I visited a youth robotics club that runs play battles on table tops and smooth indoor floors. They want a six-legged walking robot with a small pellet cannon, which members build and mend themselves, about 20 a year. Their workshop has filament printers with 180 mm square beds, soldering irons and hand tools, but no other machines.

What they told me:

- It has to walk without dragging its feet sideways, and pass the 350 mm wide gates of their course.
- Ready to run, it should weigh no more than 800 g.
- Robots get shoved. In a stumble the whole weight, about 7 N, can land on one foot, and nothing structural may break.
- People will pick it up by whatever sticks up.
- It is steered from a phone, without a cable.
- The club's chargers take 7.4 V lithium packs. One charge must give ten minutes of walking.
- The cannon fires loose 6 mm plastic pellets, one per shot, and carries up to forty of them (5 g). A pellet must never leave with more than the toy limit of 0.08 J.
- One control on the outside must make every drive dead at once.
- The battery's plug must be reachable without tools. A broken leg or a burnt-out motor must be replaceable with a screwdriver and side cutters.

The club pays for materials and bought parts from members' fees and hopes for about 200 euros a robot. They can order small electronics and have a circuit board made, but can't pay for tooling. How the robot is laid out, driven and made is open.

## Design

**What 7 N asks of a leg**

I plan for a robot of 700 g, which leaves 100 g under the limit. Two cases size the legs: steady walking sizes the motors, and a stumble with 7 N on one foot sizes the structure. The gate sets how far the knees may stick out.

**Three joints a leg, four feet down**

Two motors a leg would save six servos. But to walk straight with 18 mm strides either way, a corner foot must vary its distance from the hip between 51 and 71 mm. A leg that only swings and lifts would drag that foot by 20 mm. So each leg gets a hip, a thigh and a knee joint.

The thigh axis lies 29.5 mm out from the hip. At the worst end of a stride the foot is 41 mm beyond it. On three feet, the fast way to walk, the lone middle foot on one side would carry about 3 N, 32 mm beyond its thigh axis: 3 × 32 = 96 N mm. A 13 g micro servo stalls at 220 N mm, but I allow it only 75 steadily. With one opposite pair stepping at a time, four feet carry the robot and the thigh holds 7/4 × 41 = 72 N mm. The knee's worst lever is 34 mm, so it holds 60. The hip lifts no weight. The cheap servo therefore suffices only if the feet share evenly, and at the price of a slower gait. Bigger servos would cost more eighteen times over.

**Knees inside the gate**

The middle hips stand 55.6 mm from the centre line, which leaves 119 mm a side in a 350 mm gate. With a 56 mm thigh and the feet tucked in to 59 mm from the hip, the shin's back is the outermost point, 100 mm from the hip. The robot is then 311 mm wide.

**A servo on one side, a pin on the other**

A leg hung on the servo's shaft alone would load its small bearing with the whole tilting moment. Every joint is therefore a fork: one cheek is screwed to the servo's horn, and the other runs on a printed pin of 5.6 mm in a 6 mm hole.

The joints also allow a wider stance, with a foot 101 mm from its hip. A stumble there puts 7 × 101 = 707 N mm on the hip. Horn and lower pin stand 36 mm apart, so each takes 20 N. Over 3 mm of straight pin that is 20 / (5.6 × 3) = 1.2 MPa of pressure, and at the pin's root 20 × 2.5 / 17 = 3 MPa of bending. Eighteen ball bearings would gain little, and the price aim speaks against them.

**A ring between lid and tub**

Two plates with the servos between them would also hold the hips, but opening the top plate for the battery would free the legs. I choose a ring that carries all six hip servos, a tub screwed under it that takes the lower pins, and a lid that carries no leg load. The ring is 148 mm long and 123 mm wide over its prongs, so it prints in one piece. Each prong is 5 × 4.2 mm. In the stumble the pair bears about 350 N mm, or 175 / 14.7 = 12 MPa each, against roughly 50 for PLA along its layers.

**A cannon limited by its spring**

Spinning wheels could throw pellets, but their energy rises with speed, so only electronics would guard the limit. A spring can't give more than it stores. Here it pushes with 0.9 N at rest and 8.2 N after a stroke of 8.5 mm: (0.9 + 8.2) / 2 × 8.5 = 39 mJ, half the limit even without losses.

A barrel cam draws the striker back and lets it slip once a turn. Its ramp climbs 2.1 mm per radian, so the servo needs 8.2 × 2.1 = 17 N mm, and about as much again for friction. The same size of servo as in the legs does this, in a continuously rotating version. A magnet and a Hall switch stop the cam with the spring released. The robot aims by turning its body, which saves another servo.

**Loose pellets, one at a time**

The hopper's floor falls 10.3° toward a slot one pellet wide. Pellets tend to arch over such an outlet, so a 2 mm fin on the striker rakes through it at every shot. The drawn-back striker uncovers a 7 mm throat, one pellet drops in against a rubber nub, and the returning striker shuts the throat. The barrel's bore is 6.6 mm.

**Twenty-one kinds of print for twenty robots**

The plastic pieces to be made come in twenty-one kinds, and at 20 robots a year no mould pays. All are filament prints. Most are PLA, for stiffness. The tub is PETG because the regulator warms it; so are the lid's spring catch, the muzzle pin, the cam and the striker, which flex or take blows. The window is clear PETG.

Printing sets the shapes. Ring and thigh lie flat, so that prongs and cheeks bend along the layers. Hip blocks and shins lie on the face that the servo is screwed to. The barrel stands upright for a round bore, and the breech is split along it so that the striker's guide needs no supports.

**Power, leads and the stop**

Walking takes about 3 A at 6 V, an estimate still to be tested. From a 7.4 V pack that is 3 × 6 / 7.4 = 2.4 A, so 850 mAh lasts 21 minutes before losses. If all nineteen servos start at once they draw 19 × 0.8 = 15 A, which a regulator of 12 A, 20 A peak, bears briefly. A 15 A fuse and a protection board guard the pack.

The red switch on the lid carries only the regulator's on/off signal, so a small 1 A switch kills the whole 6 V rail. One board holds the Wi-Fi module, two pulse generators and the servo headers. The leg leads run under the belly and up through slots in the tub. They are ordered 250 mm long, so that they reach from a knee.

**Building and mending**

Each leg is built aside: its forks hook on their pins at a slant and swing over the splines. The legs slide onto the hip servos, the tub comes up onto the lower pins, and six screws close ring and tub. Then come horns, board, plugs and lid. Loops in the leads let the lid lift 100 mm with everything plugged in.

**Check against the brief**

- Feet not dragging: met by the layout of the joints, which lets each planted foot move in a straight line.
- Gate of 350 mm: met, 311 mm in the walking stance.
- Mass: planned at 700 g of the 800 allowed, but not shown yet. The weights of prints, bought parts and leads have to be added up.
- Steady torque: 72 of 75 N mm if four feet share evenly; uneven sharing is to be tested. At 800 g it would be 8 / 4 × 41 = 82, so a heavier robot needs a shorter stride. The wide stance asks about 110 N mm by estimate, which is over the 75, and is only for moments: the control program must cut it short, after a time still to be measured on a warm motor.
- 7 N on one foot: to be tested. Ring and pins have ample strength by calculation; hip blocks, thighs and shins have still to be calculated. The servo gives way at about half that load, so the robot sags until other feet land.
- Lifting by the turret: to be tested. The catch is undercut so that a pull draws it in.
- Phone control: to be tested. The Wi-Fi module and the control program aren't in the model yet.
- Ten minutes: met by estimate, 21 minutes before losses; a measurement has still to confirm the 3 A.
- 0.08 J: met, 0.039 J stored.
- Forty pellets: to be tested. About thirty pour in; more need shaking. If forty won't settle, the hopper must grow.
- One pellet per shot: to be tested. The last few may stay behind, and one may hop out of the fill hole. Both stay open: the hole needs a plug, and the floor perhaps a steeper fall.
- One stop: met. Without power only gear friction holds the legs. Behind the turret the button would sit half under the cannon's servo, and a hand from the right would meet the servo first. It therefore stands on the lid's right, beside the barrel, where nothing overhangs it; a hand from the left reaches over the barrel. A collar 4 mm high keeps the switch's tags above the leg leads. The stop or a power failure within a shot can leave the spring cocked. A pellet may then lie ready while someone mends the robot, so for handling a yellow pin clicks in across the barrel, 12 mm behind the muzzle. It is 3 mm thick and leaves gaps of (6.6 - 3) / 2 = 1.8 mm, too small for a 6 mm pellet, and a shot strikes it from the side, not along its way out. That it holds back a full shot is to be tested before release. It is drawn before play, and a pellet that it has caught is tipped out.
- Battery plug without tools: met, since a finger frees the catch and the lid lifts 100 mm.
- Mending with screwdriver and cutters: met only if spare shins are kept with their foot sleeves on, since these are shrunk on with heat. A whole leg comes off only after the tub is lowered. Spare servos must have a case 15.9 mm deep under the ears.
- 200 euros: not costed. The parts list has to be priced before release. One size of servo, printed pins, the small switch and the lack of tooling serve it.

design.py (build123d, millimetres) builds the pieces and their assembly, and ends with product, the parts list, where each made piece names the folder of its shop programs. Its other words: bodies: what moves as one, the first standing still; joins: how the copies of a body hold; joints: a tree, each at 0 in the pose drawn; stops: copies that meet at the end of a range; followers: pushed along until they touch; springs: their two ends; cables: drawn only; order: each copy with the way it comes from, and how far; show: about six seconds of the product at work; yearly: how many are made in a year; spec: the ratings, loads, sizes and flows of such a product; drives: what moves each axis; tools: tool points with their payload; balances: it walks, flies, swims or balances. Part 1 of 3:

FILE: design.py
"""A printed hexapod with eighteen micro servos in its legs and a pellet cannon on its lid."""

import functools
from math import acos, asin, atan2, cos, degrees, hypot, radians, sin, tan

from build123d import *


# The body's frame: x to the rear, y to the robot's right, z = 0 on top of the ring.
# A leg's frames: x outward, y toward the horns (the robot's front), z up; left legs are the mirror image.

PLAY = 0.2  # a side, between prints that plug together
SLIDE = 0.3  # a side, in the cannon's works
LEAD_IN = 0.4

# Micro servo, 13 g with metal gears: the ears' underside is z = 0, the long end lies at -x
SERVO_L, SERVO_W = 22.8, 12.2
SERVO_AXIS = 6.1  # from the nearer end of the case
SERVO_MID = SERVO_AXIS - SERVO_L / 2
SERVO_UP, SERVO_DOWN = 6.8, 15.9
EAR_SPAN, EAR_T, EAR_PITCH = 32.3, 2.5, 27.8
EAR_HOLES = (SERVO_MID + EAR_PITCH / 2, SERVO_MID - EAR_PITCH / 2)
COLLAR_D, COLLAR_TOP = 11.6, 10.8
GEAR_COVER_D, GEAR_COVER_X = 5.6, -6.6
SPLINE_D, SPLINE_ROOT_D, SPLINE_TEETH, SPLINE_TOP = 4.8, 4.4, 21, 13.8
SPLINE_THREAD = 4  # depth of the M2 thread
LEAD_Z = 4 - SERVO_DOWN  # where the lead leaves the case
LEAD_L = 250  # of a leg servo's lead, from the case to the plug
WIRE = 1.1  # one of a lead's three wires
SEAT_PLAY = 0.25  # round the case
SEAT_SIDE = SERVO_W / 2 + SEAT_PLAY
SEAT_NEAR, SEAT_FAR = SERVO_AXIS + SEAT_PLAY, SERVO_AXIS - SERVO_L - SEAT_PLAY
PRONG_W = 5

# Single-arm horn, and the cheek that it lies in: heights above the ears' underside
HORN_HUB_D, HORN_TIP_D, HORN_REACH = 6.8, 4.2, 14.8
HORN_LOW, HORN_TOP, HORN_T = 11.3, 15, 1.5
HORN_PLAY = 0.1  # a side: a push fit, so that the pocket and not the arm screw takes a knock
CHEEK_T = 4.8
CHEEK_TOP = HORN_LOW + CHEEK_T
ARM_SCREW_BOSS = (3.4, 2, 1.6)  # radii and height; inside the cheek it buries the arm screw's point

# Screws (diameter, length) and their pilot holes
EAR_SCREW, ARM_SCREW, SPLINE_SCREW = (2, 8), (1.7, 5), (2, 4)
RING_SCREW, TURRET_SCREW, BOARD_SCREW = (2.5, 16), (2.5, 12), (2, 6)
CAM_SCREW, CATCH_SCREW = (2, 6), (2, 6)
PILOT = 0.8  # of a screw's diameter
CLEAR_2, CLEAR_25 = 2.2, 2.8

# Printed pivots
PIN_D, PIVOT_D, PIN_L = 5.6, 6, 4.4
TAB_R, TAB_IN, TAB_OUT = 6, -11.3, -14.4  # the tab behind a servo that carries the pin
FORK_SWING = 27  # a fork is hooked on its pin at this slant, which a relief inside its bore allows

# Links
COXA, COXA_RISE, FEMUR = 29.5, 4.5, 56
EAR_FACE = 5  # y of the face that a thigh or knee servo is screwed to
BLOCK_T, BLOCK_WEB, BLOCK_FLARE = 8, 5, 6.6
BLOCK_MID = EAR_FACE - BLOCK_T / 2
UPPER_ARM_TAIL, FLARE_FROM, FLARE_TO = 7, 12, 22
LOWER_ARM_TOP, LOWER_ARM_T, LOWER_ARM_R = -16.4, 3.8, 5
LOWER_ARM_LOW = LOWER_ARM_TOP - LOWER_ARM_T
BLOCK_KNEE, IDLER_WALL = 2.2, 3.1
FORK_HORN, FORK_IDLER = EAR_FACE + HORN_LOW, TAB_OUT - 1  # the cheeks' inner faces
FORK_MID, FORK_GAP = (FORK_HORN + FORK_IDLER) / 2, FORK_HORN - FORK_IDLER
PIN_MID = FORK_IDLER - PIN_L / 2
THIGH_H, THIGH_TIP_H, THIGH_TIP, THIGH_TAPER = 14.6, 10.6, 4.8, 6
FORK_DEPTH, FORK_WEB, FORK_CORNER = 19.5, 4, 2.5
THIGH_WAIST, THIGH_WINDOW = 19, 7.5
SHIN_T, SHIN_BACK = 6, 13.5
SLEEVE_TOP, SLEEVE_WALL = -68, 0.5
SHIN_SPINE = [(SEAT_SIDE, 24.3), (7.7, 24.3), (SHIN_BACK, 10), (SHIN_BACK, -20), (8.3, SLEEVE_TOP)]
SHIN_TIP = [(1.4, -88), (-0.6, -88)]
SHIN_STRUT = [(-1.5, SLEEVE_TOP), (-6.5, -22)]
SHIN_WINDOW = [(-1.2, SEAT_FAR - PRONG_W), (6, SEAT_FAR - PRONG_W), (2.4, -57)]
BRACKET_OUT, BRACKET_TOP, BRACKET_LOW = 11, 6, -8
FOOT, FOOT_R = (0.6, -86.4), 3.6  # centre and radius of the sleeve's round end
TIE_W, TIE_T, TIE_HEAD = 2.5, 1, (4.7, 5, 3.6)
LEG_TIE_X = 14.6

# Ring and tub
RING_OUTLINE = [(74, 15.5), (68.3, 23.7), (31.9, 49.2)]  # a quarter
RING_OPENING = [(62, 12), (28, 35.7)]
RING_T, SKIRT_H, SKIRT_T = 4.2, 13.5, 2.4
CORNER_ANGLE, CORNER_OUT, CORNER_ALONG, SIDE_OUT = 35, 65, 25, 55.6  # where the hip servos' middles lie
PRONG_IN, PRONG_CORNER = 9, 2
PRONG_PAD = (2.2, 6)  # radius and depth; under a prong it buries the ear screw's point
RING_SCREWS = [(x, s * y) for x, y in ((-50, 26), (0, 41), (50, 26)) for s in (-1, 1)]
BOSS_D, BOSS_SPLIT = 7, -8.1
TUB_LOW, TUB_FLOOR, TUB_STEP, TUB_SLOPE, TUB_IN, TUB_LIP = -25, 2, 0.8, 2.2, 4.2, 2
TUB_DECK = TUB_LOW + TUB_FLOOR
LUG_W, LUG_R, LUG_IN = 15, 4, 10
VENTS, VENT_L, VENT_W, VENT_PITCH = 5, 52, 3, 7.5
LEAD_SLOT = (12, 4)
LEAD_SLOTS = {"front": (-38, 26.5), "middle": (0, 33.5), "rear": (38, 26.5)}

# Lid: one side, from the front to the rear
LID_FOOT = [(-67.4, 14.1), (-62.7, 20.6), (-27, 45.5), (27, 45.5), (62.7, 20.6), (67.4, 14.1)]
LID_CROWN = [(-57.7, 10.7), (-53.5, 16.9), (-25, 33.3), (28, 33.3), (58, 9.5)]
LID_WALL, LID_SIDE = 2, 2.4
LID_LAND = 0.4  # taken off the foot's knife edge
DECK_Z, DECK_SLOPE = 26, 9.7  # the flat of the top: its height at x = 0, and its fall to the rear
DECK_FROM, DECK_TO, BROW_R, TAIL_R = -8, 28, 500, 215
VISOR_X, VISOR_Z, VISOR_W, VISOR_H, VISOR_DEPTH = -66.5, 24.5, 43.5, 8, 28
VISOR_STEM_W, VISOR_STEM_LOW, VISOR_RIM, WINDOW_T = 9, 8.5, 1.2, 1.6
WINDOW_LEDGE, LIGHT_ROOM, LAMP_X = 0.8, 2, -59.3  # the lamp shines into a room behind the window
LAMP_D, LAMP_H, LAMP_FLANGE, LAMP_LEGS = 3, 5.2, (3.8, 1), (0.5, 3, 4)  # 3 mm LED
NOTCH_X, NOTCH_W = 57, 12.6
CATCH_W, CATCH_T, CATCH_R, CATCH_TOP = 12, 1.7, 3.8, 11.5
CATCH_PAD, CATCH_PAD_LOW = (3.5, 2.7), 0.8  # a fingertip frees the barb with about 10 N
BARB, BARB_RAKE = 1.2, 25  # barb and ring are undercut, so that a pull on the lid draws them together
CATCH_SEAT, CATCH_STOP, CATCH_SCREW_Y = 54, 1.5, 3  # the wall that the catch is screwed to
HOOK_Z, HOOK_LOW = -RING_T - 2 * PLAY, -7.4  # where the toe bears under the ring, and where toe and catch end
TOE_W, TOE_T, TOE_GRIP, LID_TILT = 18, 2.4, 1.6, 3.5  # the toe hooks under the ring's front band
LOCATORS, LOCATOR_W, LOCATOR_LOW = (-20, 20), 6, -3  # lugs that keep the lid from sliding and slewing
WIRE_HOLE, WIRE_HOLE_SIZE = (33, -15), (4, 9)
SWITCH_AT, SWITCH_SLOPE, SWITCH_RISE, SWITCH_PANEL = (-11, 23.5), 9.4, 4, 6.6  # beside the barrel, on a collar that keeps the tags above the leg leads
SADDLES, SADDLE_SIZE, SADDLE_LOW, SADDLE_BRIDGE = (-36, -6), (7, 26), 18.5, 1.6  # the battery's seat
RIB_T, RIB_LOW = 2, 23.5

# Turret: sizes from the middle of the breech, with the bore along x
TURRET_X, BORE_Z = 10, 53
BASE_L, BASE_W, BASE_R, BASE_T, BASE_FLOOR = 32, 46, 13, 2.8, 1.8
COLUMN_L, COLUMN_W, COLUMN_R, COLUMN_TOP = 22, 33, 7.5, -9
TURRET_SCREW_Y = 12.5
DRUM = [(0, 1.5, 14.3, 19.6), (7, 1.4, 13.9, 19.1), (12, 1, 13.1, 17.8), (16, 0.4, 11.9, 15), (18.3, 0, 10.5, 11.2)]  # y, middle x, half length, half height
BREECH_FRONT, BARREL_PAD = -11.5, (13, 29)
BRACKET_W, BRACKET_WALL = 25, 2.8
BRACKET_SIDE = [(6, 2), (21, -1.5), (38, 3.6), (48.3, 3.6), (49.7, 2.2), (49.7, -4.5), (47.3, -7.8), (13.3, -23), (6, -23)]
MUZZLE_X, BARREL_D, MUZZLE_D = -76, 14, 9
STOP_X, STOP_W, STOP_T, STOP_BARB, STOP_SLIT, STOP_GRIP = -64, 4, 3, 0.5, 0.9, (10, 12)  # the pin across the barrel, for handling
BARREL_COLLAR_D, BARREL_COLLAR_L = 16.5, 11
UPPER_SHROUD = [(BREECH_FRONT, 11, 6.6, 4.6, 19.6), (-72, 7.6, 3.9, 3.6, 12.6)]  # x, half widths at lip and ridge, heights of lip and ridge
LOWER_SHROUD = [(BREECH_FRONT, 11, 6.6, 4.4, 16.5), (-72, 7.6, 4.4, 5.6, 12.6)]
SHROUD_EDGE, SHROUD_RAKE = 1, 32
TENON_Z, TENON_W, TENON_DEPTH, TENON_NECK, TENON_HEAD = 10, 10, 3, 4, 6.4  # dovetails between the halves
ARM_BOSS_R, ARM_T = 9.5, 3.6
ARM_OUTLINE = [(-4.6, 5), (2.6, 28.6), (7, 30), (12.8, 27.6), (7.4, 5)]
ARM_KEY, ARM_KEY_DEPTH, ARM_PEG, ARM_PEG_D, ARM_PEG_DEPTH = 8, 4, (7, 24.5), 3.6, 1.2
HOPPER_Z, HOPPER_SLOPE, HOPPER_FRONT, HOPPER_L, HOPPER_W = 18.4, 10.3, -5.5, 57.5, 36.6
HOPPER_H, RIM_SLOPE, HOPPER_WALL, HOPPER_FLOOR, HOPPER_VEE, HOPPER_R = 10.4, 5, 2, 1.4, 2.5, 1.5
HOPPER_MID = HOPPER_FRONT + HOPPER_L / 2
DOME_R, DOME_H, COVER_T, COVER_LIP, FILL_X, FILL_D = 200, 4.1, 1.6, 1.2, 14.5, 13.5
FILL_LOW = -0.3  # a collar under the fill hole keeps stirred pellets in and the tray from being packed

# The cannon's works: a barrel cam draws the striker back and lets it slip
BORE_D, THROAT_D, FEED_X = 6.6, 7, -5  # 6 mm airsoft pellets pass even a tight print
NUB_D, NUB_L, NUB_AT = 3, 5, (-7.6, -4.05)
NOSE_D, NOSE_X, STRIKER_W, STRIKER_FRONT, STRIKER_REAR, STROKE = 4.8, -8.5, 9.8, 1, 12, 8.5
STRIKER_LOW = -4  # its underside passes over the cam's chamber
SPRING_Z = STRIKER_LOW + STRIKER_W / 2  # the spring lies in the middle of the striker, a little above the bore
TOOTH_TIP, TOOTH_ROOT, TOOTH_W, TOOTH_RAKE = 3.4, 7, 3.6, 25
FIN_T, FIN_PLAY = 2, 0.5  # a fin on the striker rakes through the hopper's outlet at every shot, and breaks the pellets' arches
FIN_FRONT, FIN_SHOULDER, FIN_TOP, FIN_CREST = 3, 11.5, 23.5, 1
FUNNEL_W, FUNNEL_L, FUNNEL_FOOT = 6.8, 15, [(-3, 9), (1, 9)]  # one pellet wide, from a slot in the hopper's floor down to the throat
FEED_RIB_END, FEED_RIB_LOW, FEED_RIB_TOP = 28, 9.2, 23
SPRING_D, SPRING_WIRE, SPRING_COILS, SPRING_FREE, SPRING_FROM, SPRING_TO = 7.3, 0.7, 10, 20.6, 3, 22.5  # 0.9 N at rest, 8.2 N and 460 MPa cocked, 39 mJ a shot
CHANNEL_END = STRIKER_REAR + STROKE + 0.5
TONGUE_H, TONGUE_L, TONGUE_FLAT, TONGUE_LAND = SPRING_D + 1, 5, 2.5, 0.5  # the spring's seat, on the right half: its ramp squeezes the spring as the breech is closed
CAM_Z, CAM_R, CAM_CORE_R, CAM_FRONT, CAM_FLANGE = -14.4, 8.6, 4.6, -5, -1.8
RAMP_FOOT, RAMP_ANGLE, EASE_ANGLE, DWELL_ANGLE = 0.1, 270, 30, 30  # the ramp eases into a dwell, during which a pellet drops in
HOME_ANGLE = 340  # the cam rests with this angle under the tooth: the striker is uncocked, and shuts the throat
MAGNET_D, MAGNET_L, MAGNET_X, MAGNET_FACE = 2, 2, 0.4, 8.3  # at home a magnet in the cam's rim faces a Hall switch in the left half
SENSOR, SENSOR_FACE, SENSOR_PITCH = (3, 1.5, 4.1), 9.3, 1.27  # TO-92S
CAM_HUB_R, CAM_WEB = 7, 2
CAM_ROOM, HOUSING_WALL, HOUSING_W = 0.6, 2, 12.6
GUN_SERVO_X = 31.2  # the ears' underside
BULKHEAD_X, CAM_REAR = GUN_SERVO_X - SERVO_UP - PLAY, GUN_SERVO_X - HORN_TOP + HORN_T
BREECH_SCREWS, BREECH_SCREW_SEAT = [(-6.5, -22), (24.2, 12.7)], 6
DOWELS, DOWEL_D, DOWEL_L = [(24.2, 19), (22, -22.8)], 2, 8

# Electrics
BOARD_L, BOARD_W, BOARD_R, BOARD_T, BOARD_Z = 68, 50, 2, 1.6, -19.5
BOARD_HOLES = [(x, y) for x in (-30.5, 30.5) for y in (-21.5, 21.5)]
POST_D = 5.5
PIN_PITCH, HEADER_PIN, HEADER_OUT, HEADER_TAIL = 2.54, 0.64, 6, 3  # 0.1 inch pin header
HEADER_Y, HEADER_STEP, HEADERS_A_SIDE = 20, 3.81, 11
HEADERS = [((k - (HEADERS_A_SIDE - 1) / 2) * HEADER_STEP, s * HEADER_Y) for s in (-1, 1) for k in range(HEADERS_A_SIDE)]
LEG_HEADERS = {"front": 0, "middle": 3, "rear": 8}  # the first of a leg's three, on its own side
GUN_HEADER, HOME_HEADER = 6, 7
SPARE_HEADER, LAMP_HEADER = GUN_HEADER + HEADERS_A_SIDE, HOME_HEADER + HEADERS_A_SIDE
PLUG = (2.6, 7.8, 14)  # JR servo plug
HEADER_DRILL, TERMINAL_DRILL = 1, 1.3
TERMINAL_X, TERMINAL_PITCH, TERMINAL_SIZE, TERMINAL_MOUTH = -28, 5.08, (9.8, 15.2, 13.8), 3.5
BATTERY, BATTERY_X = (60, 30, 15), -20
REGULATOR, REGULATOR_X = (17, 43, 12), -52
PROTECTOR, PROTECTOR_X = (20, 44, 3.5), 52.5
FUSE_HOLDER, FUSE_X = (12, 26, 11), 56.5  # it lies on the protection board
SWITCH_D, BEZEL_D, BEZEL_H, BUTTON_D, BUTTON_H, SWITCH_DEPTH, SWITCH_TAG = 10, 13, 2, 9.6, 4.4, 14, 4
SWITCH_TAG_W, SWITCH_TAG_T, NUT_FLATS, NUT_T = 2.8, 0.5, 13, 2
FLAG, FLAG_OFFSET = (9, 2.6, 6), 2.2  # flag receptacle for a 2.8 blade
POWER_WIRE = 2.3  # silicone wire, 18 AWG, 16 A
POWER_PLUG, POWER_PITCH, POWER_PLUG_AT = (22, 10.2, 5.2), 5, (-5, 8, -2.9)  # XT30 pair, with sleeves over its solder cups
BALANCE_PLUG, BALANCE_PITCH, BALANCE_PLUG_AT = (13, 9.8, 5.8), 2.5, (22.5, -8, 9)  # JST XH pair, three poles

RIDE = 69.5  # the ring's top above the floor
POSE = {
    "left front": (11, None, -10),
    "left middle": (-22, 65.5, 59),
    "left rear": (0, None, 7),
    "right front": (6, None, 11),
    "right middle": (-10, 57, 22),
    "right rear": (-15, None, 7),
}
LEGS = list(POSE)
SWING_RANGE, LIFT_RANGE, KNEE_RANGE = (-45, 45), (-50, 90), (-50, 80)
STALL, STEADY, SERVO_SPEED = 0.22, 0.075, 600  # N m at 6 V, and degrees a second

UP_FROM = (Align.CENTER, Align.CENTER, Align.MIN)
DOWN_FROM = (Align.CENTER, Align.CENTER, Align.MAX)


# ---------------------------------------------------------------- frames


def side_plane(y):
    """The plane at y in which side views are drawn; it is extruded toward -y."""
    return Plane.XZ.offset(-y)


def hand(leg):
    return 1 if leg.startswith("right") else -1


def servo_seat(leg):
    """The middle of a hip servo on the ring; x points outward."""
    turn = {"front": CORNER_ANGLE, "middle": 0, "rear": -CORNER_ANGLE}[leg.split()[1]]
    out = CORNER_OUT if turn else SIDE_OUT
    return Rot(0, 0, hand(leg) * (90 + turn)) * Pos(out, hand(leg) * CORNER_ALONG * turn / CORNER_ANGLE, 0)


def hip_axis(leg):
    return servo_seat(leg) * Pos(0, -hand(leg) * SERVO_MID, 0)


def lead_slot(leg):
    """The middle of the slot in the tub's floor that a leg's leads come in by; x points outward."""
    x, y = LEAD_SLOTS[leg.split()[1]]
    return Pos(x, hand(leg) * y, 0) * Location((0, 0, 0), servo_seat(leg).orientation)


def lid_height(x):
    sag = min(x - DECK_FROM, 0) ** 2 / (2 * BROW_R) + max(x - DECK_TO, 0) ** 2 / (2 * TAIL_R)
    return DECK_Z - x * tan(radians(DECK_SLOPE)) - sag


DECK = Pos(TURRET_X, 0, lid_height(TURRET_X)) * Rot(0, DECK_SLOPE, 0)
BREECH = Pos(TURRET_X, 0, BORE_Z)
HOPPER = Pos(0, 0, HOPPER_Z) * Rot(0, -HOPPER_SLOPE, 0)  # in the breech's frame
HOPPER_RIM = Pos(HOPPER_MID, 0, HOPPER_H) * Rot(0, RIM_SLOPE, 0)  # in the hopper's frame
MAGNET = Rot(0, 0, HOME_ANGLE + 90) * Location((MAGNET_FACE - MAGNET_L, 0, MAGNET_X), (0, 90, 0))  # in the cam's frame
SWITCH_SEAT = Pos(*SWITCH_AT, lid_height(SWITCH_AT[0]) + SWITCH_RISE) * Rot(0, SWITCH_SLOPE, 0) * Rot(0, 0, 180)  # its wires leave to the rear
LAMP = Location((LAMP_X, 0, VISOR_Z), (0, -90, 0))
FLAGS = [SWITCH_SEAT * Pos(0, s * SWITCH_D / 4, -SWITCH_DEPTH) for s in (-1, 1)]
CATCH_SCREWS = [Location((CATCH_SEAT - LID_WALL, s * CATCH_SCREW_Y, HOOK_LOW / 2), (0, -90, 0)) for s in (-1, 1)]


# ---------------------------------------------------------------- shared sketches


def both_sides(half):
    return [*half, *((x, -y) for x, y in reversed(half))]


def all_round(quarter):
    return both_sides([*quarter, *((-x, y) for x, y in reversed(quarter))])


def inset(points, by):
    """The corners of a convex outline round the origin, with every edge moved inward."""
    moved = []
    for before, corner, after in zip([points[-1], *points], points, [*points[1:], points[0]]):
        normals = [Vector(a[1] - b[1], b[0] - a[0]).normalized() for a, b in ((before, corner), (corner, after))]
        m, n = (v if v.dot(Vector(corner)) < 0 else -v for v in normals)
        spot = Vector(corner) + (m + n) * (by / (1 + m.dot(n)))
        moved.append((spot.X, spot.Y))
    return moved


def outline(points, plane=Plane.XY):
    with BuildSketch(plane) as shape:
        Polygon(*points, align=None)
    return shape.sketch


def spline_section(plane, play=0.0, turn=0):
    """The servo's 21-tooth output spline."""
    radii = [d / 2 + play for d in (SPLINE_D, SPLINE_ROOT_D)] * SPLINE_TEETH
    angles = [radians(turn + k * 180 / SPLINE_TEETH) for k in range(len(radii))]
    return outline([(r * cos(a), r * sin(a)) for r, a in zip(radii, angles)], plane)


def horn_outline(plane, play=0.0):
    hub, tip = HORN_HUB_D / 2 + play, HORN_TIP_D / 2 + play
    with BuildSketch(plane) as shape:
        Circle(hub)
        Polygon(*both_sides([(0, hub - 0.4), (HORN_REACH, tip)]), align=None)
        with Locations((HORN_REACH, 0)):
            Circle(tip - 0.01)
    return shape.sketch


@functools.cache
def horn_seat():
    """What a cheek gives up for a horn, in the servo's frame: the pocket, the open slot for the hub, and the arm screw's pilot."""
    with BuildPart() as seat:
        extrude(horn_outline(Plane.XY.offset(HORN_TOP - HORN_T), HORN_PLAY), amount=CHEEK_T)
        with BuildSketch(Plane.XY.offset(HORN_LOW - 2)):
            with Locations((-UPPER_ARM_TAIL / 2, 0)):
                SlotCenterToCenter(UPPER_ARM_TAIL, HORN_HUB_D + 2 * HORN_PLAY + 0.1)
            with Locations((HORN_REACH, 0)):
                Circle(PILOT * ARM_SCREW[0] / 2)
        extrude(amount=2 * CHEEK_T)
    return seat.part


@functools.cache
def arm_screw_boss():
    root, tip, height = ARM_SCREW_BOSS
    with BuildPart() as boss:
        with Locations((HORN_REACH, 0, HORN_LOW)):
            Cone(tip, root, height, align=DOWN_FROM)
    return boss.part


@functools.cache
def fork_pin():
    """The pin that a thigh's idler cheek runs on, standing on its tab."""
    with BuildPart() as pin:
        Cylinder(PIN_D / 2, TAB_OUT - FORK_IDLER + PIN_L, align=UP_FROM)
        chamfer(pin.faces().sort_by(Axis.Z)[-1].edges(), LEAD_IN)
    return pin.part


@functools.cache
def pivot_hole(length):
    """A pin's bore with a lead-in at its mouth, from z = 0 down."""
    r = PIVOT_D / 2
    with BuildPart() as bore:
        with BuildSketch(Plane.XZ):
            Polygon((0, 0), (r + LEAD_IN, 0), (r, -LEAD_IN), (r, -length), (0, -length), align=None)
        revolve(axis=Axis.Z)
    return bore.part


# ---------------------------------------------------------------- legs


@functools.cache
def make_right_hip_block():
    web_out, tip = COXA - SEAT_SIDE, COXA + SERVO_W / 2
    web_in, back = web_out - BLOCK_WEB, EAR_FACE - BLOCK_T
    seat_top, seat_low = COXA_RISE + SEAT_NEAR, COXA_RISE + SEAT_FAR
    prong_low = seat_low - PRONG_W
    with BuildPart() as block:
        with BuildSketch(side_plane(EAR_FACE)):  # upper arm, web, the servo's two prongs, lower arm
            Polygon(
                (-UPPER_ARM_TAIL, HORN_LOW), (-UPPER_ARM_TAIL, CHEEK_TOP), (tip - 1.5, CHEEK_TOP), (tip, CHEEK_TOP - 1.5),
                (tip, seat_top), (web_out, seat_top), (web_out, seat_low), (tip, seat_low), (tip, prong_low + 1.5), (tip - 1.5, prong_low),
                (web_in + BLOCK_KNEE, prong_low), (web_in, LOWER_ARM_LOW), (0, LOWER_ARM_LOW), (0, LOWER_ARM_TOP),
                (web_in - BLOCK_KNEE, LOWER_ARM_TOP), (web_in, LOWER_ARM_TOP + BLOCK_KNEE), (web_in, HORN_LOW - 1.5), (web_in - 1.5, HORN_LOW),
                align=None,
            )
        extrude(amount=BLOCK_T)
        with BuildSketch(Plane.XY.offset(HORN_LOW)):  # the upper arm widens round the horn
            Polygon((-UPPER_ARM_TAIL, back), (-UPPER_ARM_TAIL, 1.2 - BLOCK_FLARE), (0, -BLOCK_FLARE), (FLARE_FROM, -BLOCK_FLARE), (FLARE_TO, back), align=None)
        extrude(amount=CHEEK_T)
        with Locations((0, 0, LOWER_ARM_TOP)):
            Cylinder(LOWER_ARM_R, LOWER_ARM_T, align=DOWN_FROM)
            Cylinder(PIN_D / 2, LOWER_ARM_T + PIN_L, align=DOWN_FROM)
        chamfer(block.faces().sort_by(Axis.Z)[0].edges(), LEAD_IN)
        with BuildSketch(side_plane(back)):  # the wall beside the thigh servo
            with Locations((web_out - IDLER_WALL / 2, COXA_RISE)):
                Rectangle(IDLER_WALL, 2 * TAB_R)
        extrude(amount=back - TAB_OUT)
        with BuildSketch(side_plane(TAB_IN)):  # and the tab behind it
            with Locations((COXA, COXA_RISE)):
                Circle(TAB_R)
                Rectangle(SEAT_SIDE, 2 * TAB_R, align=(Align.MAX, Align.CENTER))
        extrude(amount=TAB_IN - TAB_OUT)
        with Locations(Location((COXA, TAB_OUT, COXA_RISE), (90, 0, 0))):
            add(fork_pin())
        add(arm_screw_boss())
        add(horn_seat(), mode=Mode.SUBTRACT)
        with BuildSketch(side_plane(EAR_FACE)):
            with Locations(*[(COXA, COXA_RISE + z) for z in EAR_HOLES]):
                Circle(PILOT * EAR_SCREW[0] / 2)
        extrude(amount=BLOCK_T, mode=Mode.SUBTRACT)
    return block.part


def mirrored(shape):
    with BuildPart() as other:
        add(shape)
        mirror(about=Plane.XZ, mode=Mode.REPLACE)
    return other.part


def make_left_hip_block():
    return mirrored(make_right_hip_block())


def make_thigh():
    """Two forks back to back; turned over, it serves a left leg."""
    middle, width = FEMUR / 2, FORK_GAP + 2 * CHEEK_T
    fork_l, fork_end = THIGH_TIP + FORK_DEPTH + FORK_WEB, FORK_DEPTH + FORK_WEB
    with BuildPart() as thigh:
        with BuildSketch() as plan:
            with Locations((-THIGH_TIP, FORK_MID)):
                Rectangle(fork_l, width, align=(Align.MIN, Align.CENTER))
                Rectangle(fork_l - FORK_WEB, FORK_GAP, align=(Align.MIN, Align.CENTER), mode=Mode.SUBTRACT)
            chamfer(plan.vertices().group_by(Axis.X)[-1], FORK_CORNER)
            chamfer(plan.vertices().group_by(Axis.X)[1], 1)
            with Locations((fork_end, FORK_MID)):
                Rectangle(middle - fork_end, THIGH_WAIST, align=(Align.MIN, Align.CENTER))
                Rectangle(middle - fork_end, THIGH_WINDOW, align=(Align.MIN, Align.CENTER), mode=Mode.SUBTRACT)  # the knee lead's way
        extrude(amount=THIGH_H / 2, both=True)
        with BuildSketch(side_plane(0)):  # the cheeks taper to their tips
            Polygon(*both_sides([(-THIGH_TIP, THIGH_TIP_H / 2), (THIGH_TAPER, THIGH_H / 2), (middle, THIGH_H / 2)]), align=None)
        extrude(amount=width, both=True, mode=Mode.INTERSECT)
        idler_tip = thigh.faces().filter_by(Axis.X).group_by(Axis.X)[0].sort_by(Axis.Y)[0]
        fillet(idler_tip.edges().filter_by(Axis.Y), 4)
        with Locations(Location((0, EAR_FACE, 0), (-90, 0, 0))):
            add(arm_screw_boss())
            add(horn_seat(), mode=Mode.SUBTRACT)
        with Locations(Location((0, FORK_IDLER, 0), (-90, 0, 0))):
            add(pivot_hole(CHEEK_T), mode=Mode.SUBTRACT)
        with Locations(Pos(0, PIN_MID, 0) * Rot(0, 0, FORK_SWING) * Pos(0, PIN_L / 4 - LEAD_IN, 0)):  # the relief spares the bore's top and bottom, which carry the weight
            Cylinder((PIN_D + PIVOT_D) / 4, 1.5 * PIN_L + 2 * LEAD_IN, rotation=(90, 0, 0), mode=Mode.SUBTRACT)
        with BuildSketch():  # a bevel lets the idler cheek swing past the tab
            Polygon((-THIGH_TIP, FORK_IDLER), (2.8 - THIGH_TIP, FORK_IDLER), (-THIGH_TIP, FORK_IDLER - 1.1), align=None)
        extrude(amount=THIGH_H, both=True, mode=Mode.SUBTRACT)
        mirror(about=Plane.YZ.offset(middle))
    return thigh.part


@functools.cache
def make_right_shin():
    back, inner, prong_top = EAR_FACE - SHIN_T, -SERVO_W / 2, SEAT_NEAR + PRONG_W
    with BuildPart() as shin:
        with BuildSketch(side_plane(EAR_FACE)):
            Polygon(
                *SHIN_SPINE, *SHIN_TIP, *SHIN_STRUT,
                (SHIN_STRUT[-1][0], SEAT_FAR), (SEAT_SIDE, SEAT_FAR), (SEAT_SIDE, SEAT_NEAR),  # the servo's notch
                (inner, SEAT_NEAR), (inner, prong_top - 1.2), (inner + 1.2, prong_top), (SEAT_SIDE, prong_top),
                align=None,
            )
            Polygon(*SHIN_WINDOW, align=None, mode=Mode.SUBTRACT)
            with Locations(*[(0, z) for z in EAR_HOLES]):
                Circle(PILOT * EAR_SCREW[0] / 2, mode=Mode.SUBTRACT)
        extrude(amount=SHIN_T)
        with BuildSketch(side_plane(back)):  # the bracket beside the knee servo
            Polygon((SEAT_SIDE, BRACKET_TOP), (BRACKET_OUT, BRACKET_TOP), (BRACKET_OUT, BRACKET_LOW), (SEAT_SIDE, BRACKET_LOW), align=None)
        extrude(amount=back - TAB_OUT)
        with BuildSketch(side_plane(TAB_IN)):  # and its tab behind the servo
            Circle(TAB_R)
            Polygon((0, TAB_R), (SEAT_SIDE, BRACKET_TOP), (SEAT_SIDE, BRACKET_LOW), (0, -TAB_R), align=None)
        extrude(amount=TAB_IN - TAB_OUT)
        with Locations(Location((0, TAB_OUT, 0), (90, 0, 0))):
            add(fork_pin())
    return shin.part


def make_left_shin():
    return mirrored(make_right_shin())


def make_foot_sleeve():
    """Shrink tube on the shin's point, pinched shut under it."""
    outer, inner = SHIN_SPINE[-1][0] + SLEEVE_WALL, SHIN_STRUT[0][0] - SLEEVE_WALL
    with BuildPart() as sleeve:
        with BuildSketch(side_plane(0)):
            Polygon((inner, SLEEVE_TOP), (outer, SLEEVE_TOP), (FOOT[0] + FOOT_R, FOOT[1]), (FOOT[0] - FOOT_R, FOOT[1]), align=None)
            with Locations(FOOT):
                Circle(FOOT_R)
        extrude(amount=SHIN_T / 2 + SLEEVE_WALL, both=True)
        fillet([edge for edge in sleeve.faces().filter_by(Axis.Y).edges() if edge.center().Z < SLEEVE_TOP - 1], SLEEVE_WALL)
        with BuildSketch(side_plane(0)):
            Polygon(SHIN_SPINE[-1], *SHIN_TIP, SHIN_STRUT[0], align=None)
        extrude(amount=SHIN_T / 2, both=True, mode=Mode.SUBTRACT)
    return sleeve.part


# ---------------------------------------------------------------- body


def make_ring():
    rim = all_round(RING_OUTLINE)
    root, tip, outer = -PRONG_IN, SERVO_W / 2, SERVO_L / 2 + SEAT_PLAY + PRONG_W
    prong = [(root, outer - PRONG_W), (tip, outer - PRONG_W), (tip, outer - PRONG_CORNER), (tip - PRONG_CORNER, outer), (root, outer)]
    with BuildPart() as ring:
        extrude(outline(rim), amount=-SKIRT_H)
        extrude(outline(inset(rim, SKIRT_T), Plane.XY.offset(-RING_T)), amount=-SKIRT_H, mode=Mode.SUBTRACT)
        extrude(outline(all_round(RING_OPENING)), amount=-RING_T, mode=Mode.SUBTRACT)
        with BuildSketch(side_plane(0)):  # the undercut for the catch's barb
            edge, reach = RING_OPENING[0][0], BARB + 2 * PLAY
            Polygon((edge, -RING_T), (edge + reach, reach * tan(radians(BARB_RAKE)) - RING_T), (edge + reach, -RING_T), align=None)
        extrude(amount=NOTCH_W / 2 + PLAY, both=True, mode=Mode.SUBTRACT)
        with BuildSketch():  # a pair of prongs for each hip servo
            with Locations(*map(servo_seat, LEGS)):
                for s in (-1, 1):
                    Polygon(*[(x, s * y) for x, y in prong], align=None)
        extrude(amount=-RING_T)
        with Locations(*[servo_seat(leg) * Pos(0, s * EAR_PITCH / 2, 0) for leg in LEGS for s in (-1, 1)]):
            Cylinder(*PRONG_PAD, align=DOWN_FROM)
            Hole(PILOT * EAR_SCREW[0] / 2)
        with Locations(*RING_SCREWS):
            Cylinder(BOSS_D / 2, -BOSS_SPLIT, align=DOWN_FROM)
            CounterSinkHole(CLEAR_25 / 2, RING_SCREW[0] + 0.1, counter_sink_angle=90)
    return ring.part


def make_tub():
    rim = all_round(RING_OUTLINE)
    lug_top = LOWER_ARM_LOW - 3 * PLAY
    with BuildPart() as tub:
        loft([outline(inset(rim, TUB_SLOPE), Plane.XY.offset(TUB_LOW)), outline(inset(rim, TUB_STEP), Plane.XY.offset(-SKIRT_H))], ruled=True)
        extrude(outline(inset(rim, SKIRT_T + PLAY), Plane.XY.offset(-SKIRT_H)), amount=TUB_LIP)  # the lip that centres the ring
        chamfer(tub.faces().sort_by(Axis.Z)[-1].edges(), LEAD_IN)
        with BuildSketch(Plane.XY.offset(TUB_LOW)):  # a lug under each hip
            with Locations(*map(hip_axis, LEGS)):
                RectangleRounded(LUG_W, LUG_W, LUG_R)
                Rectangle(LUG_IN, LUG_W, align=(Align.MAX, Align.CENTER))
        extrude(amount=lug_top - TUB_LOW)
        extrude(outline(inset(rim, TUB_IN), Plane.XY.offset(TUB_DECK)), amount=-TUB_DECK, mode=Mode.SUBTRACT)
        with Locations(*[hip_axis(leg) * Pos(0, 0, lug_top) for leg in LEGS]):
            add(pivot_hole(lug_top - TUB_LOW), mode=Mode.SUBTRACT)
        with Locations(*[(x, y, TUB_DECK) for x, y in RING_SCREWS]):
            Cylinder(BOSS_D / 2, BOSS_SPLIT - TUB_DECK, align=UP_FROM)
        with Locations(*[(x, y, TUB_DECK) for x, y in BOARD_HOLES]):
            Cylinder(POST_D / 2, BOARD_Z - TUB_DECK, align=UP_FROM)
        with BuildSketch(Plane.XY.offset(TUB_LOW)):
            with GridLocations(0, VENT_PITCH, 1, VENTS):
                SlotOverall(VENT_L, VENT_W)
            with Locations(*map(lead_slot, LEGS)):
                RectangleRounded(LEAD_SLOT[1], LEAD_SLOT[0], 1)
            with Locations(*RING_SCREWS):
                Circle(PILOT * RING_SCREW[0] / 2)
            with Locations(*BOARD_HOLES):
                Circle(PILOT * BOARD_SCREW[0] / 2)
        extrude(amount=-TUB_LOW, mode=Mode.SUBTRACT)
    return tub.part


def lid_body(side=0.0, top=0.0):
    """Folded facets between the foot and the crown, under a gently arched top; with side and top, the room inside."""
    foot = [Vector(x, y, 0) for x, y in inset(both_sides(LID_FOOT), side)[: len(LID_FOOT)]]
    crown = [Vector(x, y, lid_height(x) + 0.6) for x, y in inset(both_sides(LID_CROWN), side)[: len(LID_CROWN)]]
    (f1, f2, f3, f4, f5, f6), (c1, c2, c3, c4, c5) = foot, crown
    across = lambda p: Vector(p.X, -p.Y, p.Z)
    flank = [(f1, f2, c1), (f2, c2, c1), (f2, c3, c2), (f2, f3, c3), (f3, c4, c3), (f3, f4, c4), (f4, c5, c4), (f4, f5, c5), (f5, f6, c5)]
    spine = [f1, *crown, f6]
    facets = [*flank, *([across(p) for p in facet] for facet in flank), [*foot, *map(across, reversed(foot))]]
    facets += [(a, b, across(b), across(a)) for a, b in zip(spine, spine[1:])]
    end = LID_FOOT[-1][0] + 1
    at = lambda x: (x, lid_height(x) - top)
    with BuildPart() as body:
        add(Solid(Shell([Face(Wire.make_polygon(facet)) for facet in facets])).fix())
        with BuildSketch(side_plane(0)):
            with BuildLine():
                ThreePointArc(at(-end), at((DECK_FROM - end) / 2), at(DECK_FROM))
                Line(at(DECK_FROM), at(DECK_TO))
                ThreePointArc(at(DECK_TO), at((DECK_TO + end) / 2), at(end))
                Polyline(at(end), (end, -1), (-end, -1), at(-end))
            make_face()
        extrude(amount=end, both=True, mode=Mode.INTERSECT)
    return body.part


def visor_outline(rim=0.0):
    with BuildSketch(Plane.YZ.offset(VISOR_X)) as shape:
        with Locations((0, VISOR_Z)):
            SlotOverall(VISOR_W - 2 * rim, VISOR_H - 2 * rim)
        with Locations((0, (VISOR_Z + VISOR_STEM_LOW + rim) / 2)):
            RectangleRounded(VISOR_STEM_W - 2 * rim, VISOR_Z - VISOR_STEM_LOW - rim, VISOR_STEM_W / 2 - rim - 0.5)
    return shape.sketch


@functools.cache
def lid_fittings():
    """What stands inside the lid: the notch's walls, the roots of toe and locators, the battery's saddles."""
    opening_x, opening_y = RING_OPENING[0][0] - PLAY, RING_OPENING[1][1] - PLAY
    with BuildPart() as inside:
        with Locations((CATCH_SEAT - LID_WALL, 0, 0)):
            Box(20, NOTCH_W + 2 * LID_WALL, DECK_Z, align=(Align.MIN, Align.CENTER, Align.MIN))
        with Locations((TOE_T - opening_x, 0, 0)):
            Box(10, TOE_W, 6, align=(Align.MAX, Align.CENTER, Align.MIN))
        with Locations(*[(x, s * (opening_y - TOE_T + 7), 0) for x in LOCATORS for s in (-1, 1)]):
            Box(LOCATOR_W, 14, DECK_Z, align=UP_FROM)
        with Locations(*[(x, 0, SADDLE_LOW) for x in SADDLES]):
            Box(*SADDLE_SIZE, SADDLE_LOW, align=UP_FROM)
        with Locations((SADDLES[0], 0, RIB_LOW)):  # a rib stiffens the brow
            Box(RIB_T, 2 * opening_y, RIB_LOW, align=UP_FROM)
        with Locations(*[(x, 0, SADDLE_LOW + SADDLE_BRIDGE) for x in SADDLES]):
            Box(TIE_W + 0.7, SADDLE_SIZE[1], TIE_T + 0.6, align=UP_FROM, mode=Mode.SUBTRACT)
        add(lid_body(LID_SIDE / 2, LID_WALL / 2), mode=Mode.INTERSECT)
    return inside.part


def make_lid():
    opening_x, opening_y = RING_OPENING[0][0] - PLAY, RING_OPENING[1][1] - PLAY
    with BuildPart() as lid:
        add(lid_body())
        extrude(outline(inset(both_sides(LID_FOOT), LID_LAND)), amount=2 * DECK_Z, mode=Mode.INTERSECT)
        extrude(visor_outline(), amount=VISOR_DEPTH)
        extrude(visor_outline(VISOR_RIM), amount=WINDOW_T, mode=Mode.SUBTRACT)
        extrude(visor_outline(VISOR_RIM + WINDOW_LEDGE), amount=WINDOW_T + LIGHT_ROOM, mode=Mode.SUBTRACT)
        with Locations(LAMP * Pos(0, 0, LAMP_FLANGE[1])):
            Cylinder(LAMP_D / 2 + PLAY / 2, LAMP_H - LAMP_FLANGE[1], align=UP_FROM, mode=Mode.SUBTRACT)
            Cylinder(LAMP_FLANGE[0] / 2 + PLAY, 2 * LAMP_H, align=DOWN_FROM, mode=Mode.SUBTRACT)
        add(lid_body(LID_SIDE, LID_WALL), mode=Mode.SUBTRACT)
        add(lid_fittings())
        with BuildSketch(side_plane(0)):  # the notch, undercut for the catch
            roof, end = CATCH_TOP + 0.5, RING_OUTLINE[0][0]
            Polygon((CATCH_SEAT, 0), (end, 0), (end, DECK_Z), (NOTCH_X, DECK_Z), (NOTCH_X, roof), (CATCH_SEAT, roof), align=None)
        extrude(amount=NOTCH_W / 2, both=True, mode=Mode.SUBTRACT)
        with Locations((CATCH_SEAT, 0, 0)):
            Box(LID_WALL, NOTCH_W + 2 * LID_WALL, -HOOK_LOW, align=(Align.MAX, Align.CENTER, Align.MAX))
        for s in (-1, 1):  # the notch's walls reach down in front of the ring's rear band, as stops
            with BuildSketch(side_plane(s * (NOTCH_W + LID_WALL) / 2)):
                Polygon((CATCH_SEAT, 0), (CATCH_SEAT, LOCATOR_LOW), (opening_x - 0.8, LOCATOR_LOW), (opening_x, LOCATOR_LOW + 1), (opening_x, 0), align=None)
            extrude(amount=LID_WALL / 2, both=True)
        with Locations(*CATCH_SCREWS):
            Cylinder(CLEAR_2 / 2, 3 * LID_WALL, mode=Mode.SUBTRACT)
        with BuildSketch(side_plane(0)):  # the toe
            x, toe = -opening_x, -opening_x - PLAY - TOE_GRIP
            Polygon((x, 0), (x, HOOK_Z), (toe, HOOK_Z - PLAY), (toe, HOOK_LOW), (x + TOE_T, HOOK_LOW), (x + TOE_T, 0), align=None)
        extrude(amount=TOE_W / 2, both=True)
        with BuildSketch(*[Plane.YZ.offset(x) for x in LOCATORS]):
            for s in (-1, 1):
                corners = [(0, 0), (0, LOCATOR_LOW + 1), (-0.8, LOCATOR_LOW), (-TOE_T, LOCATOR_LOW), (-TOE_T, 0)]
                Polygon(*[(s * (opening_y + y), z) for y, z in corners], align=None)
        extrude(amount=LOCATOR_W / 2, both=True)
        with BuildSketch(Plane.XY.offset(lid_height(WIRE_HOLE[0]))):  # passes the plugs of the cannon's servo and sensor
            with Locations(WIRE_HOLE):
                RectangleRounded(*WIRE_HOLE_SIZE, 1.5)
        extrude(amount=2 * LID_WALL, both=True, mode=Mode.SUBTRACT)
        with Locations(SWITCH_SEAT):
            Cylinder(NUT_FLATS / 2 + 1.5, SWITCH_PANEL, align=DOWN_FROM)  # the switch's collar
            Cylinder(SWITCH_D / 2 + PLAY, 4 * SWITCH_PANEL, mode=Mode.SUBTRACT)
        with Locations(*[DECK * Pos(0, s * TURRET_SCREW_Y, 0) for s in (-1, 1)]):
            Cylinder(CLEAR_25 / 2, 4 * LID_WALL, mode=Mode.SUBTRACT)
    return lid.part


def make_visor_window():
    """It lies flush in the visor's rim, and spreads the lamp's light."""
    with BuildPart() as window:
        extrude(visor_outline(VISOR_RIM + PLAY / 2), amount=WINDOW_T)
    return window.part


def make_lid_catch():
    """A hairpin spring in the lid's notch. A finger presses the pad forward until the outer leg meets the foot, and the barb is free."""
    edge, crown_z, tip_z = RING_OPENING[0][0], CATCH_TOP - CATCH_R, -RING_T - PLAY
    stop, root_z = edge - CATCH_T - CATCH_STOP, tip_z - BARB * tan(radians(BARB_RAKE))
    with BuildPart() as catch:
        with BuildSketch(side_plane(0)):
            with Locations((edge - CATCH_R, crown_z)):
                Circle(CATCH_R)
                Rectangle(2 * CATCH_R, crown_z - HOOK_LOW, align=(Align.CENTER, Align.MAX))
                Circle(CATCH_R - CATCH_T, mode=Mode.SUBTRACT)
                Rectangle(2 * (CATCH_R - CATCH_T), crown_z - HOOK_LOW, align=(Align.CENTER, Align.MAX), mode=Mode.SUBTRACT)
            Polygon((CATCH_SEAT, 0), (CATCH_SEAT, HOOK_LOW), (stop - 0.6, HOOK_LOW), (stop, 0), align=None)
            Polygon((edge, root_z), (edge, HOOK_LOW), (edge + BARB, root_z), (edge + BARB, tip_z), align=None)
            with Locations((edge - CATCH_T, CATCH_PAD_LOW)):
                RectangleRounded(CATCH_T + CATCH_PAD[0], CATCH_PAD[1], 0.6, align=(Align.MIN, Align.MIN))
        extrude(amount=CATCH_W / 2, both=True)
        with Locations(*CATCH_SCREWS):
            Cylinder(PILOT * CATCH_SCREW[0] / 2, 2 * (stop - CATCH_SEAT + LID_WALL), mode=Mode.SUBTRACT)
    return catch.part


# ---------------------------------------------------------------- turret


def column(frame, play=0.0):
    """The breech's upright column, cut to the slope of the base's floor; frame is the breech's."""
    with BuildPart() as post:
        with BuildSketch(Plane(frame).offset(COLUMN_TOP)):
            RectangleRounded(COLUMN_L + 2 * play, COLUMN_W + 2 * play, COLUMN_R + play)
        extrude(amount=-BORE_Z / 2)
        split(bisect_by=Plane(frame * BREECH.inverse() * DECK).offset(BASE_FLOOR))
    return post.part


def make_turret_base():
    with BuildPart() as base:
        with BuildSketch():
            RectangleRounded(BASE_L, BASE_W, BASE_R)
        extrude(amount=BASE_T)
        fillet(base.faces().sort_by(Axis.Z)[-1].edges(), 1.4)
        add(column(DECK.inverse() * BREECH, PLAY), mode=Mode.SUBTRACT)
        with Locations(*[(0, s * TURRET_SCREW_Y, BASE_T) for s in (-1, 1)]):
            Hole(CLEAR_25 / 2)
    return base.part


def tenons(play=0.0):
    with BuildSketch(side_plane(0)) as shape:
        with Locations((BREECH_FRONT, -TENON_Z), (BREECH_FRONT, TENON_Z)):
            Polygon(*both_sides([(0, TENON_NECK / 2 + play / 2), (TENON_DEPTH + play, TENON_HEAD / 2 + play)]), align=None)
    return shape.sketch


def along_bore(x, z=0):
    """A frame at (x, 0, z) whose z axis runs to the rear."""
    return Location((x, 0, z), (0, 90, 0))

@functools.cache
def feed_way():
    """What breech and hopper give up for the pellets and the fin, in the breech's frame."""
    lip = lambda x, z: tuple((HOPPER * Pos(x, 0, z)).position)[::2]
    with BuildPart() as feed:
        with BuildSketch(Plane((FEED_X, 0, 0), z_dir=(-FEED_X, 0, HOPPER_Z))):  # the throat
            Circle(THROAT_D / 2)
        extrude(amount=HOPPER_Z + 4)
        with BuildSketch(side_plane(0)):  # the funnel
            front = HOPPER_FRONT + HOPPER_WALL
            Polygon(*FUNNEL_FOOT, lip(FUNNEL_L, 0), lip(FUNNEL_L, HOPPER_VEE), lip(front, HOPPER_VEE), lip(front, 0), align=None)
        extrude(amount=FUNNEL_W / 2, both=True)
        with Locations((FIN_FRONT - SLIDE, 0, 0)):  # the fin's slot
            Box(CHANNEL_END - FIN_FRONT + SLIDE, FIN_T + 2 * FIN_PLAY, FIN_TOP + HOPPER_FLOOR, align=(Align.MIN, Align.CENTER, Align.MIN))
    return feed.part


@functools.cache
def breech():
    """Both halves as one: drum, column and the servo's bracket, with the rooms for the works."""
    channel, chamber_r = STRIKER_W + 2 * SLIDE, CAM_R + CAM_ROOM
    servo_rear = GUN_SERVO_X + SERVO_DOWN + PLAY
    with BuildPart() as gun:
        for y, x, half_l, half_h in [*((-row[0], *row[1:]) for row in DRUM[:0:-1]), *DRUM]:
            with BuildSketch(side_plane(y)):
                with Locations((x, 0)):
                    Ellipse(half_l, half_h)
        loft()
        add(column(Location()))
        extrude(outline(BRACKET_SIDE, side_plane(0)), amount=BRACKET_W / 2, both=True)
        with BuildSketch(Plane.YZ.offset(BREECH_FRONT)):  # the barrel's seat
            RectangleRounded(*BARREL_PAD, 3)
        extrude(amount=-BREECH_FRONT)
        with BuildSketch(Plane(HOPPER)):  # the hopper's seat
            with Locations((2, 0)):
                RectangleRounded(14, 16, 4)
        extrude(amount=-7)
        with BuildSketch(Plane.YZ):  # the housings of spring and cam
            RectangleRounded(HOUSING_W, HOUSING_W, 2)
            with Locations((0, CAM_Z)):
                Circle(chamber_r + HOUSING_WALL)
        extrude(amount=BULKHEAD_X)
        with BuildSketch(side_plane(0)) as rib:  # the rib round funnel and fin
            Rectangle(FEED_RIB_END, FEED_RIB_TOP, align=(Align.MIN, Align.MIN))
            fillet(rib.vertices().group_by(Axis.X)[-1].sort_by(Axis.Y)[-1], 2)
        extrude(amount=HOUSING_W / 2, both=True)
        split(bisect_by=Plane.YZ.offset(BREECH_FRONT))
        split(bisect_by=Plane(HOPPER), keep=Keep.BOTTOM)
        with BuildSketch(Plane.XY.offset(FEED_RIB_LOW)):  # the servo's well, and a jaw each side that keeps its case from turning
            with Locations((BULKHEAD_X, 0)):
                Rectangle(servo_rear - BULKHEAD_X, BRACKET_W - 2 * BRACKET_WALL, align=(Align.MIN, Align.CENTER))
        extrude(amount=-BORE_Z, mode=Mode.SUBTRACT)
        with Locations(*[((GUN_SERVO_X + servo_rear) / 2 + 0.5, s * (SERVO_W + PLAY + BRACKET_W - BRACKET_WALL) / 4, -5) for s in (-1, 1)]):
            Box(10, (BRACKET_W - BRACKET_WALL - SERVO_W - PLAY) / 2, 6)
        with Locations(along_bore(BREECH_FRONT)):
            Cylinder(BORE_D / 2, FEED_X + THROAT_D / 2 - BREECH_FRONT, align=UP_FROM, mode=Mode.SUBTRACT)
            Cylinder(NOSE_D / 2 + SLIDE, STRIKER_FRONT - BREECH_FRONT, align=UP_FROM, mode=Mode.SUBTRACT)
        with Locations(along_bore(STRIKER_FRONT, SPRING_Z)):
            Box(channel, channel, CHANNEL_END - STRIKER_FRONT, align=UP_FROM, mode=Mode.SUBTRACT)
            Cylinder(SPRING_D / 2 + SLIDE, SPRING_TO - STRIKER_FRONT, align=UP_FROM, mode=Mode.SUBTRACT)
        with Locations((RAMP_FOOT, 0, STRIKER_LOW + 0.1)):  # the slot for the striker's tooth
            Box(CHANNEL_END - RAMP_FOOT, TOOTH_W + 4 * SLIDE, CAM_R, align=(Align.MIN, Align.CENTER, Align.MAX), mode=Mode.SUBTRACT)
        with BuildSketch():  # the cam's journal and chamber, and the seat of the servo's collar
            steps = [(CAM_FRONT - CAM_ROOM, CAM_CORE_R + SLIDE), (CAM_FLANGE - CAM_ROOM, chamber_r), (CAM_REAR + 1, COLLAR_D / 2 + PLAY)]
            for (x, r), end in zip(steps, [*(x for x, r in steps[1:]), BULKHEAD_X]):
                with Locations((x, 0)):
                    Rectangle(end - x, r, align=(Align.MIN, Align.MIN))
        add(revolve(axis=Axis.X, mode=Mode.PRIVATE).moved(Pos(0, 0, CAM_Z)), mode=Mode.SUBTRACT)
        with Locations(along_bore(CAM_REAR, CAM_Z - GEAR_COVER_X)):
            Cylinder(GEAR_COVER_D / 2 + PLAY, BULKHEAD_X - CAM_REAR, align=UP_FROM, mode=Mode.SUBTRACT)
        add(feed_way(), mode=Mode.SUBTRACT)
        with BuildSketch(side_plane(0)):
            with Locations(NUB_AT):
                Circle(NUB_D / 2 + 0.05)
        extrude(amount=NUB_L / 2 + 0.1, both=True, mode=Mode.SUBTRACT)
        with Locations(*[Location((x, 0, z), (s * 90, 0, 0)) for x, z in DOWELS for s in (-1, 1)]):  # two dowels, shut in between the halves, line them up
            CounterSinkHole((DOWEL_D + PLAY) / 2, (DOWEL_D + PLAY) / 2 + LEAD_IN, DOWEL_L / 2 + PLAY, 90)
        extrude(tenons(PLAY), amount=TENON_W / 2 + 0.1, both=True, mode=Mode.SUBTRACT)
        with Locations(*[(0, s * HOPPER_W / 2, 0) for s in (-1, 1)]):  # sockets for the arms' keys
            Box(ARM_KEY + PLAY, 2 * (ARM_KEY_DEPTH + PLAY), ARM_KEY + PLAY, mode=Mode.SUBTRACT)
        with Locations(*[BREECH.inverse() * DECK * Pos(0, s * TURRET_SCREW_Y, 0) for s in (-1, 1)]):
            Cylinder(PILOT * TURRET_SCREW[0] / 2, TURRET_SCREW[1] - LID_WALL + 1, align=UP_FROM, mode=Mode.SUBTRACT)
    return gun.part


def make_left_breech():
    """The works are laid in this half, with silicone grease on the cam's ramp and journal and in the striker's channel."""
    with BuildPart() as half:
        add(breech())
        split(bisect_by=side_plane(0))
        with Locations((SPRING_TO - PLAY, 0, SPRING_Z)):  # room for the tongue, and for the spring's end until that comes
            Box(BULKHEAD_X - SPRING_TO + PLAY, TONGUE_L + PLAY, TONGUE_H + 2 * PLAY, align=(Align.MIN, Align.MAX, Align.CENTER), mode=Mode.SUBTRACT)
        with Locations((MAGNET_X - SENSOR[0] / 2 - PLAY, 0, CAM_Z)):  # the sensor's pocket, and the groove that its lead is glued in
            Box(BULKHEAD_X + SENSOR[0], SENSOR_FACE + SENSOR[1], SENSOR[2] + 2 * PLAY, align=(Align.MIN, Align.MAX, Align.CENTER), mode=Mode.SUBTRACT)
        with BuildSketch(side_plane(0)):
            with Locations(*BREECH_SCREWS):
                Circle(PILOT * TURRET_SCREW[0] / 2)
        extrude(amount=TURRET_SCREW[1] - BREECH_SCREW_SEAT + 1, mode=Mode.SUBTRACT)
    return half.part


def make_right_breech():
    with BuildPart() as half:
        add(breech())
        split(bisect_by=side_plane(0), keep=Keep.BOTTOM)
        with BuildSketch(Plane.XY.offset(SPRING_Z)):  # the tongue
            Polygon((SPRING_TO, 0), (SPRING_TO, -TONGUE_FLAT), (BULKHEAD_X - TONGUE_LAND, -TONGUE_L), (BULKHEAD_X, -TONGUE_L), (BULKHEAD_X, 0), align=None)
        extrude(amount=TONGUE_H / 2, both=True)
        with Locations(*[Location((x, HOPPER_W / 2, z), (-90, 0, 0)) for x, z in BREECH_SCREWS]):
            CounterBoreHole(CLEAR_25 / 2, 2.7, HOPPER_W / 2 - BREECH_SCREW_SEAT, HOPPER_W / 2)
    return half.part


def shroud(rows, way):
    """A tapered, raked hood along the barrel; way is 1 above it and -1 below."""
    with BuildPart() as hood:
        for x, lip_y, ridge_y, lip_z, ridge_z in rows:
            with BuildSketch(Plane.YZ.offset(x)) as section:
                Polygon((-lip_y, way * lip_z), (lip_y, way * lip_z), (ridge_y, way * ridge_z), (-ridge_y, way * ridge_z), align=None)
                chamfer(section.vertices(), SHROUD_EDGE)
        loft(ruled=True)
        split(bisect_by=Plane((x, 0, way * (ridge_z - SHROUD_EDGE)), z_dir=(1, 0, way * tan(radians(SHROUD_RAKE)))))
    return hood.part


def make_barrel():
    with BuildPart() as barrel:
        with Locations(along_bore(MUZZLE_X)):
            Cylinder(BARREL_D / 2, BREECH_FRONT - MUZZLE_X, align=UP_FROM)
        fillet(barrel.faces().sort_by(Axis.X)[0].edges(), 1)
        with Locations(along_bore(BREECH_FRONT)):
            Cylinder(BARREL_COLLAR_D / 2, BARREL_COLLAR_L, align=DOWN_FROM)
        add([shroud(UPPER_SHROUD, 1), shroud(LOWER_SHROUD, -1)])
        extrude(tenons(), amount=TENON_W / 2, both=True)
        with BuildSketch():  # the bore, flared at the muzzle and eased at the breech
            r = BORE_D / 2
            Polygon((MUZZLE_X, 0), (MUZZLE_X, MUZZLE_D / 2), (MUZZLE_X + 3, r), (BREECH_FRONT - 1, r), (BREECH_FRONT, r + LEAD_IN), (BREECH_FRONT, 0), align=None)
        revolve(axis=Axis.X, mode=Mode.SUBTRACT)
        with Locations((STOP_X, 0, 0)):  # the muzzle pin's way through
            Box(STOP_W + 2 * PLAY, 2 * BARREL_D, STOP_T + 2 * PLAY, mode=Mode.SUBTRACT)
    return barrel.part


def make_muzzle_pin():
    """Its x runs across the barrel, toward the grip. The slit tip clicks out on the far side; a shot strikes the pin from the side."""
    r, half, (grip_l, grip_w) = BARREL_D / 2, STOP_W / 2, STOP_GRIP
    with BuildPart() as pin:
        with BuildSketch():
            Polygon(
                *both_sides([
                    (-r - 2, half - STOP_BARB), (-r - STOP_BARB, half + STOP_BARB), (-r, half), (r + PLAY / 2, half),
                    (r + PLAY / 2, grip_w / 2), (r + grip_l - 2, grip_w / 2), (r + grip_l, grip_w / 2 - 2),
                ]),
                align=None,
            )
            with Locations((-2 * r, 0)):
                Rectangle(2 * r + 1, STOP_SLIT, align=(Align.MIN, Align.CENTER), mode=Mode.SUBTRACT)
        extrude(amount=STOP_T / 2, both=True)
    return pin.part


@functools.cache
def make_left_arm():
    face = -HOPPER_W / 2
    with BuildPart() as arm:
        with BuildSketch(side_plane(face)) as shape:
            Polygon(*ARM_OUTLINE, align=None)
            fillet(shape.vertices().sort_by(Axis.Y)[-1], 9)
            fillet([shape.vertices().sort_by_distance((*ARM_OUTLINE[k], 0))[0] for k in (1, 3)], 1.5)
            Circle(ARM_BOSS_R)
        extrude(amount=ARM_T)
        chamfer(arm.faces().sort_by(Axis.Y)[0].edges(), 0.7)
        with BuildSketch(side_plane(face)):
            Rectangle(ARM_KEY, ARM_KEY)
        extrude(amount=-ARM_KEY_DEPTH)
        chamfer(arm.faces().sort_by(Axis.Y)[-1].edges(), LEAD_IN)
        with BuildSketch(side_plane(face)):
            with Locations(ARM_PEG):
                Circle(ARM_PEG_D / 2)
        extrude(amount=-ARM_PEG_DEPTH)
    return arm.part


def make_right_arm():
    return mirrored(make_left_arm())
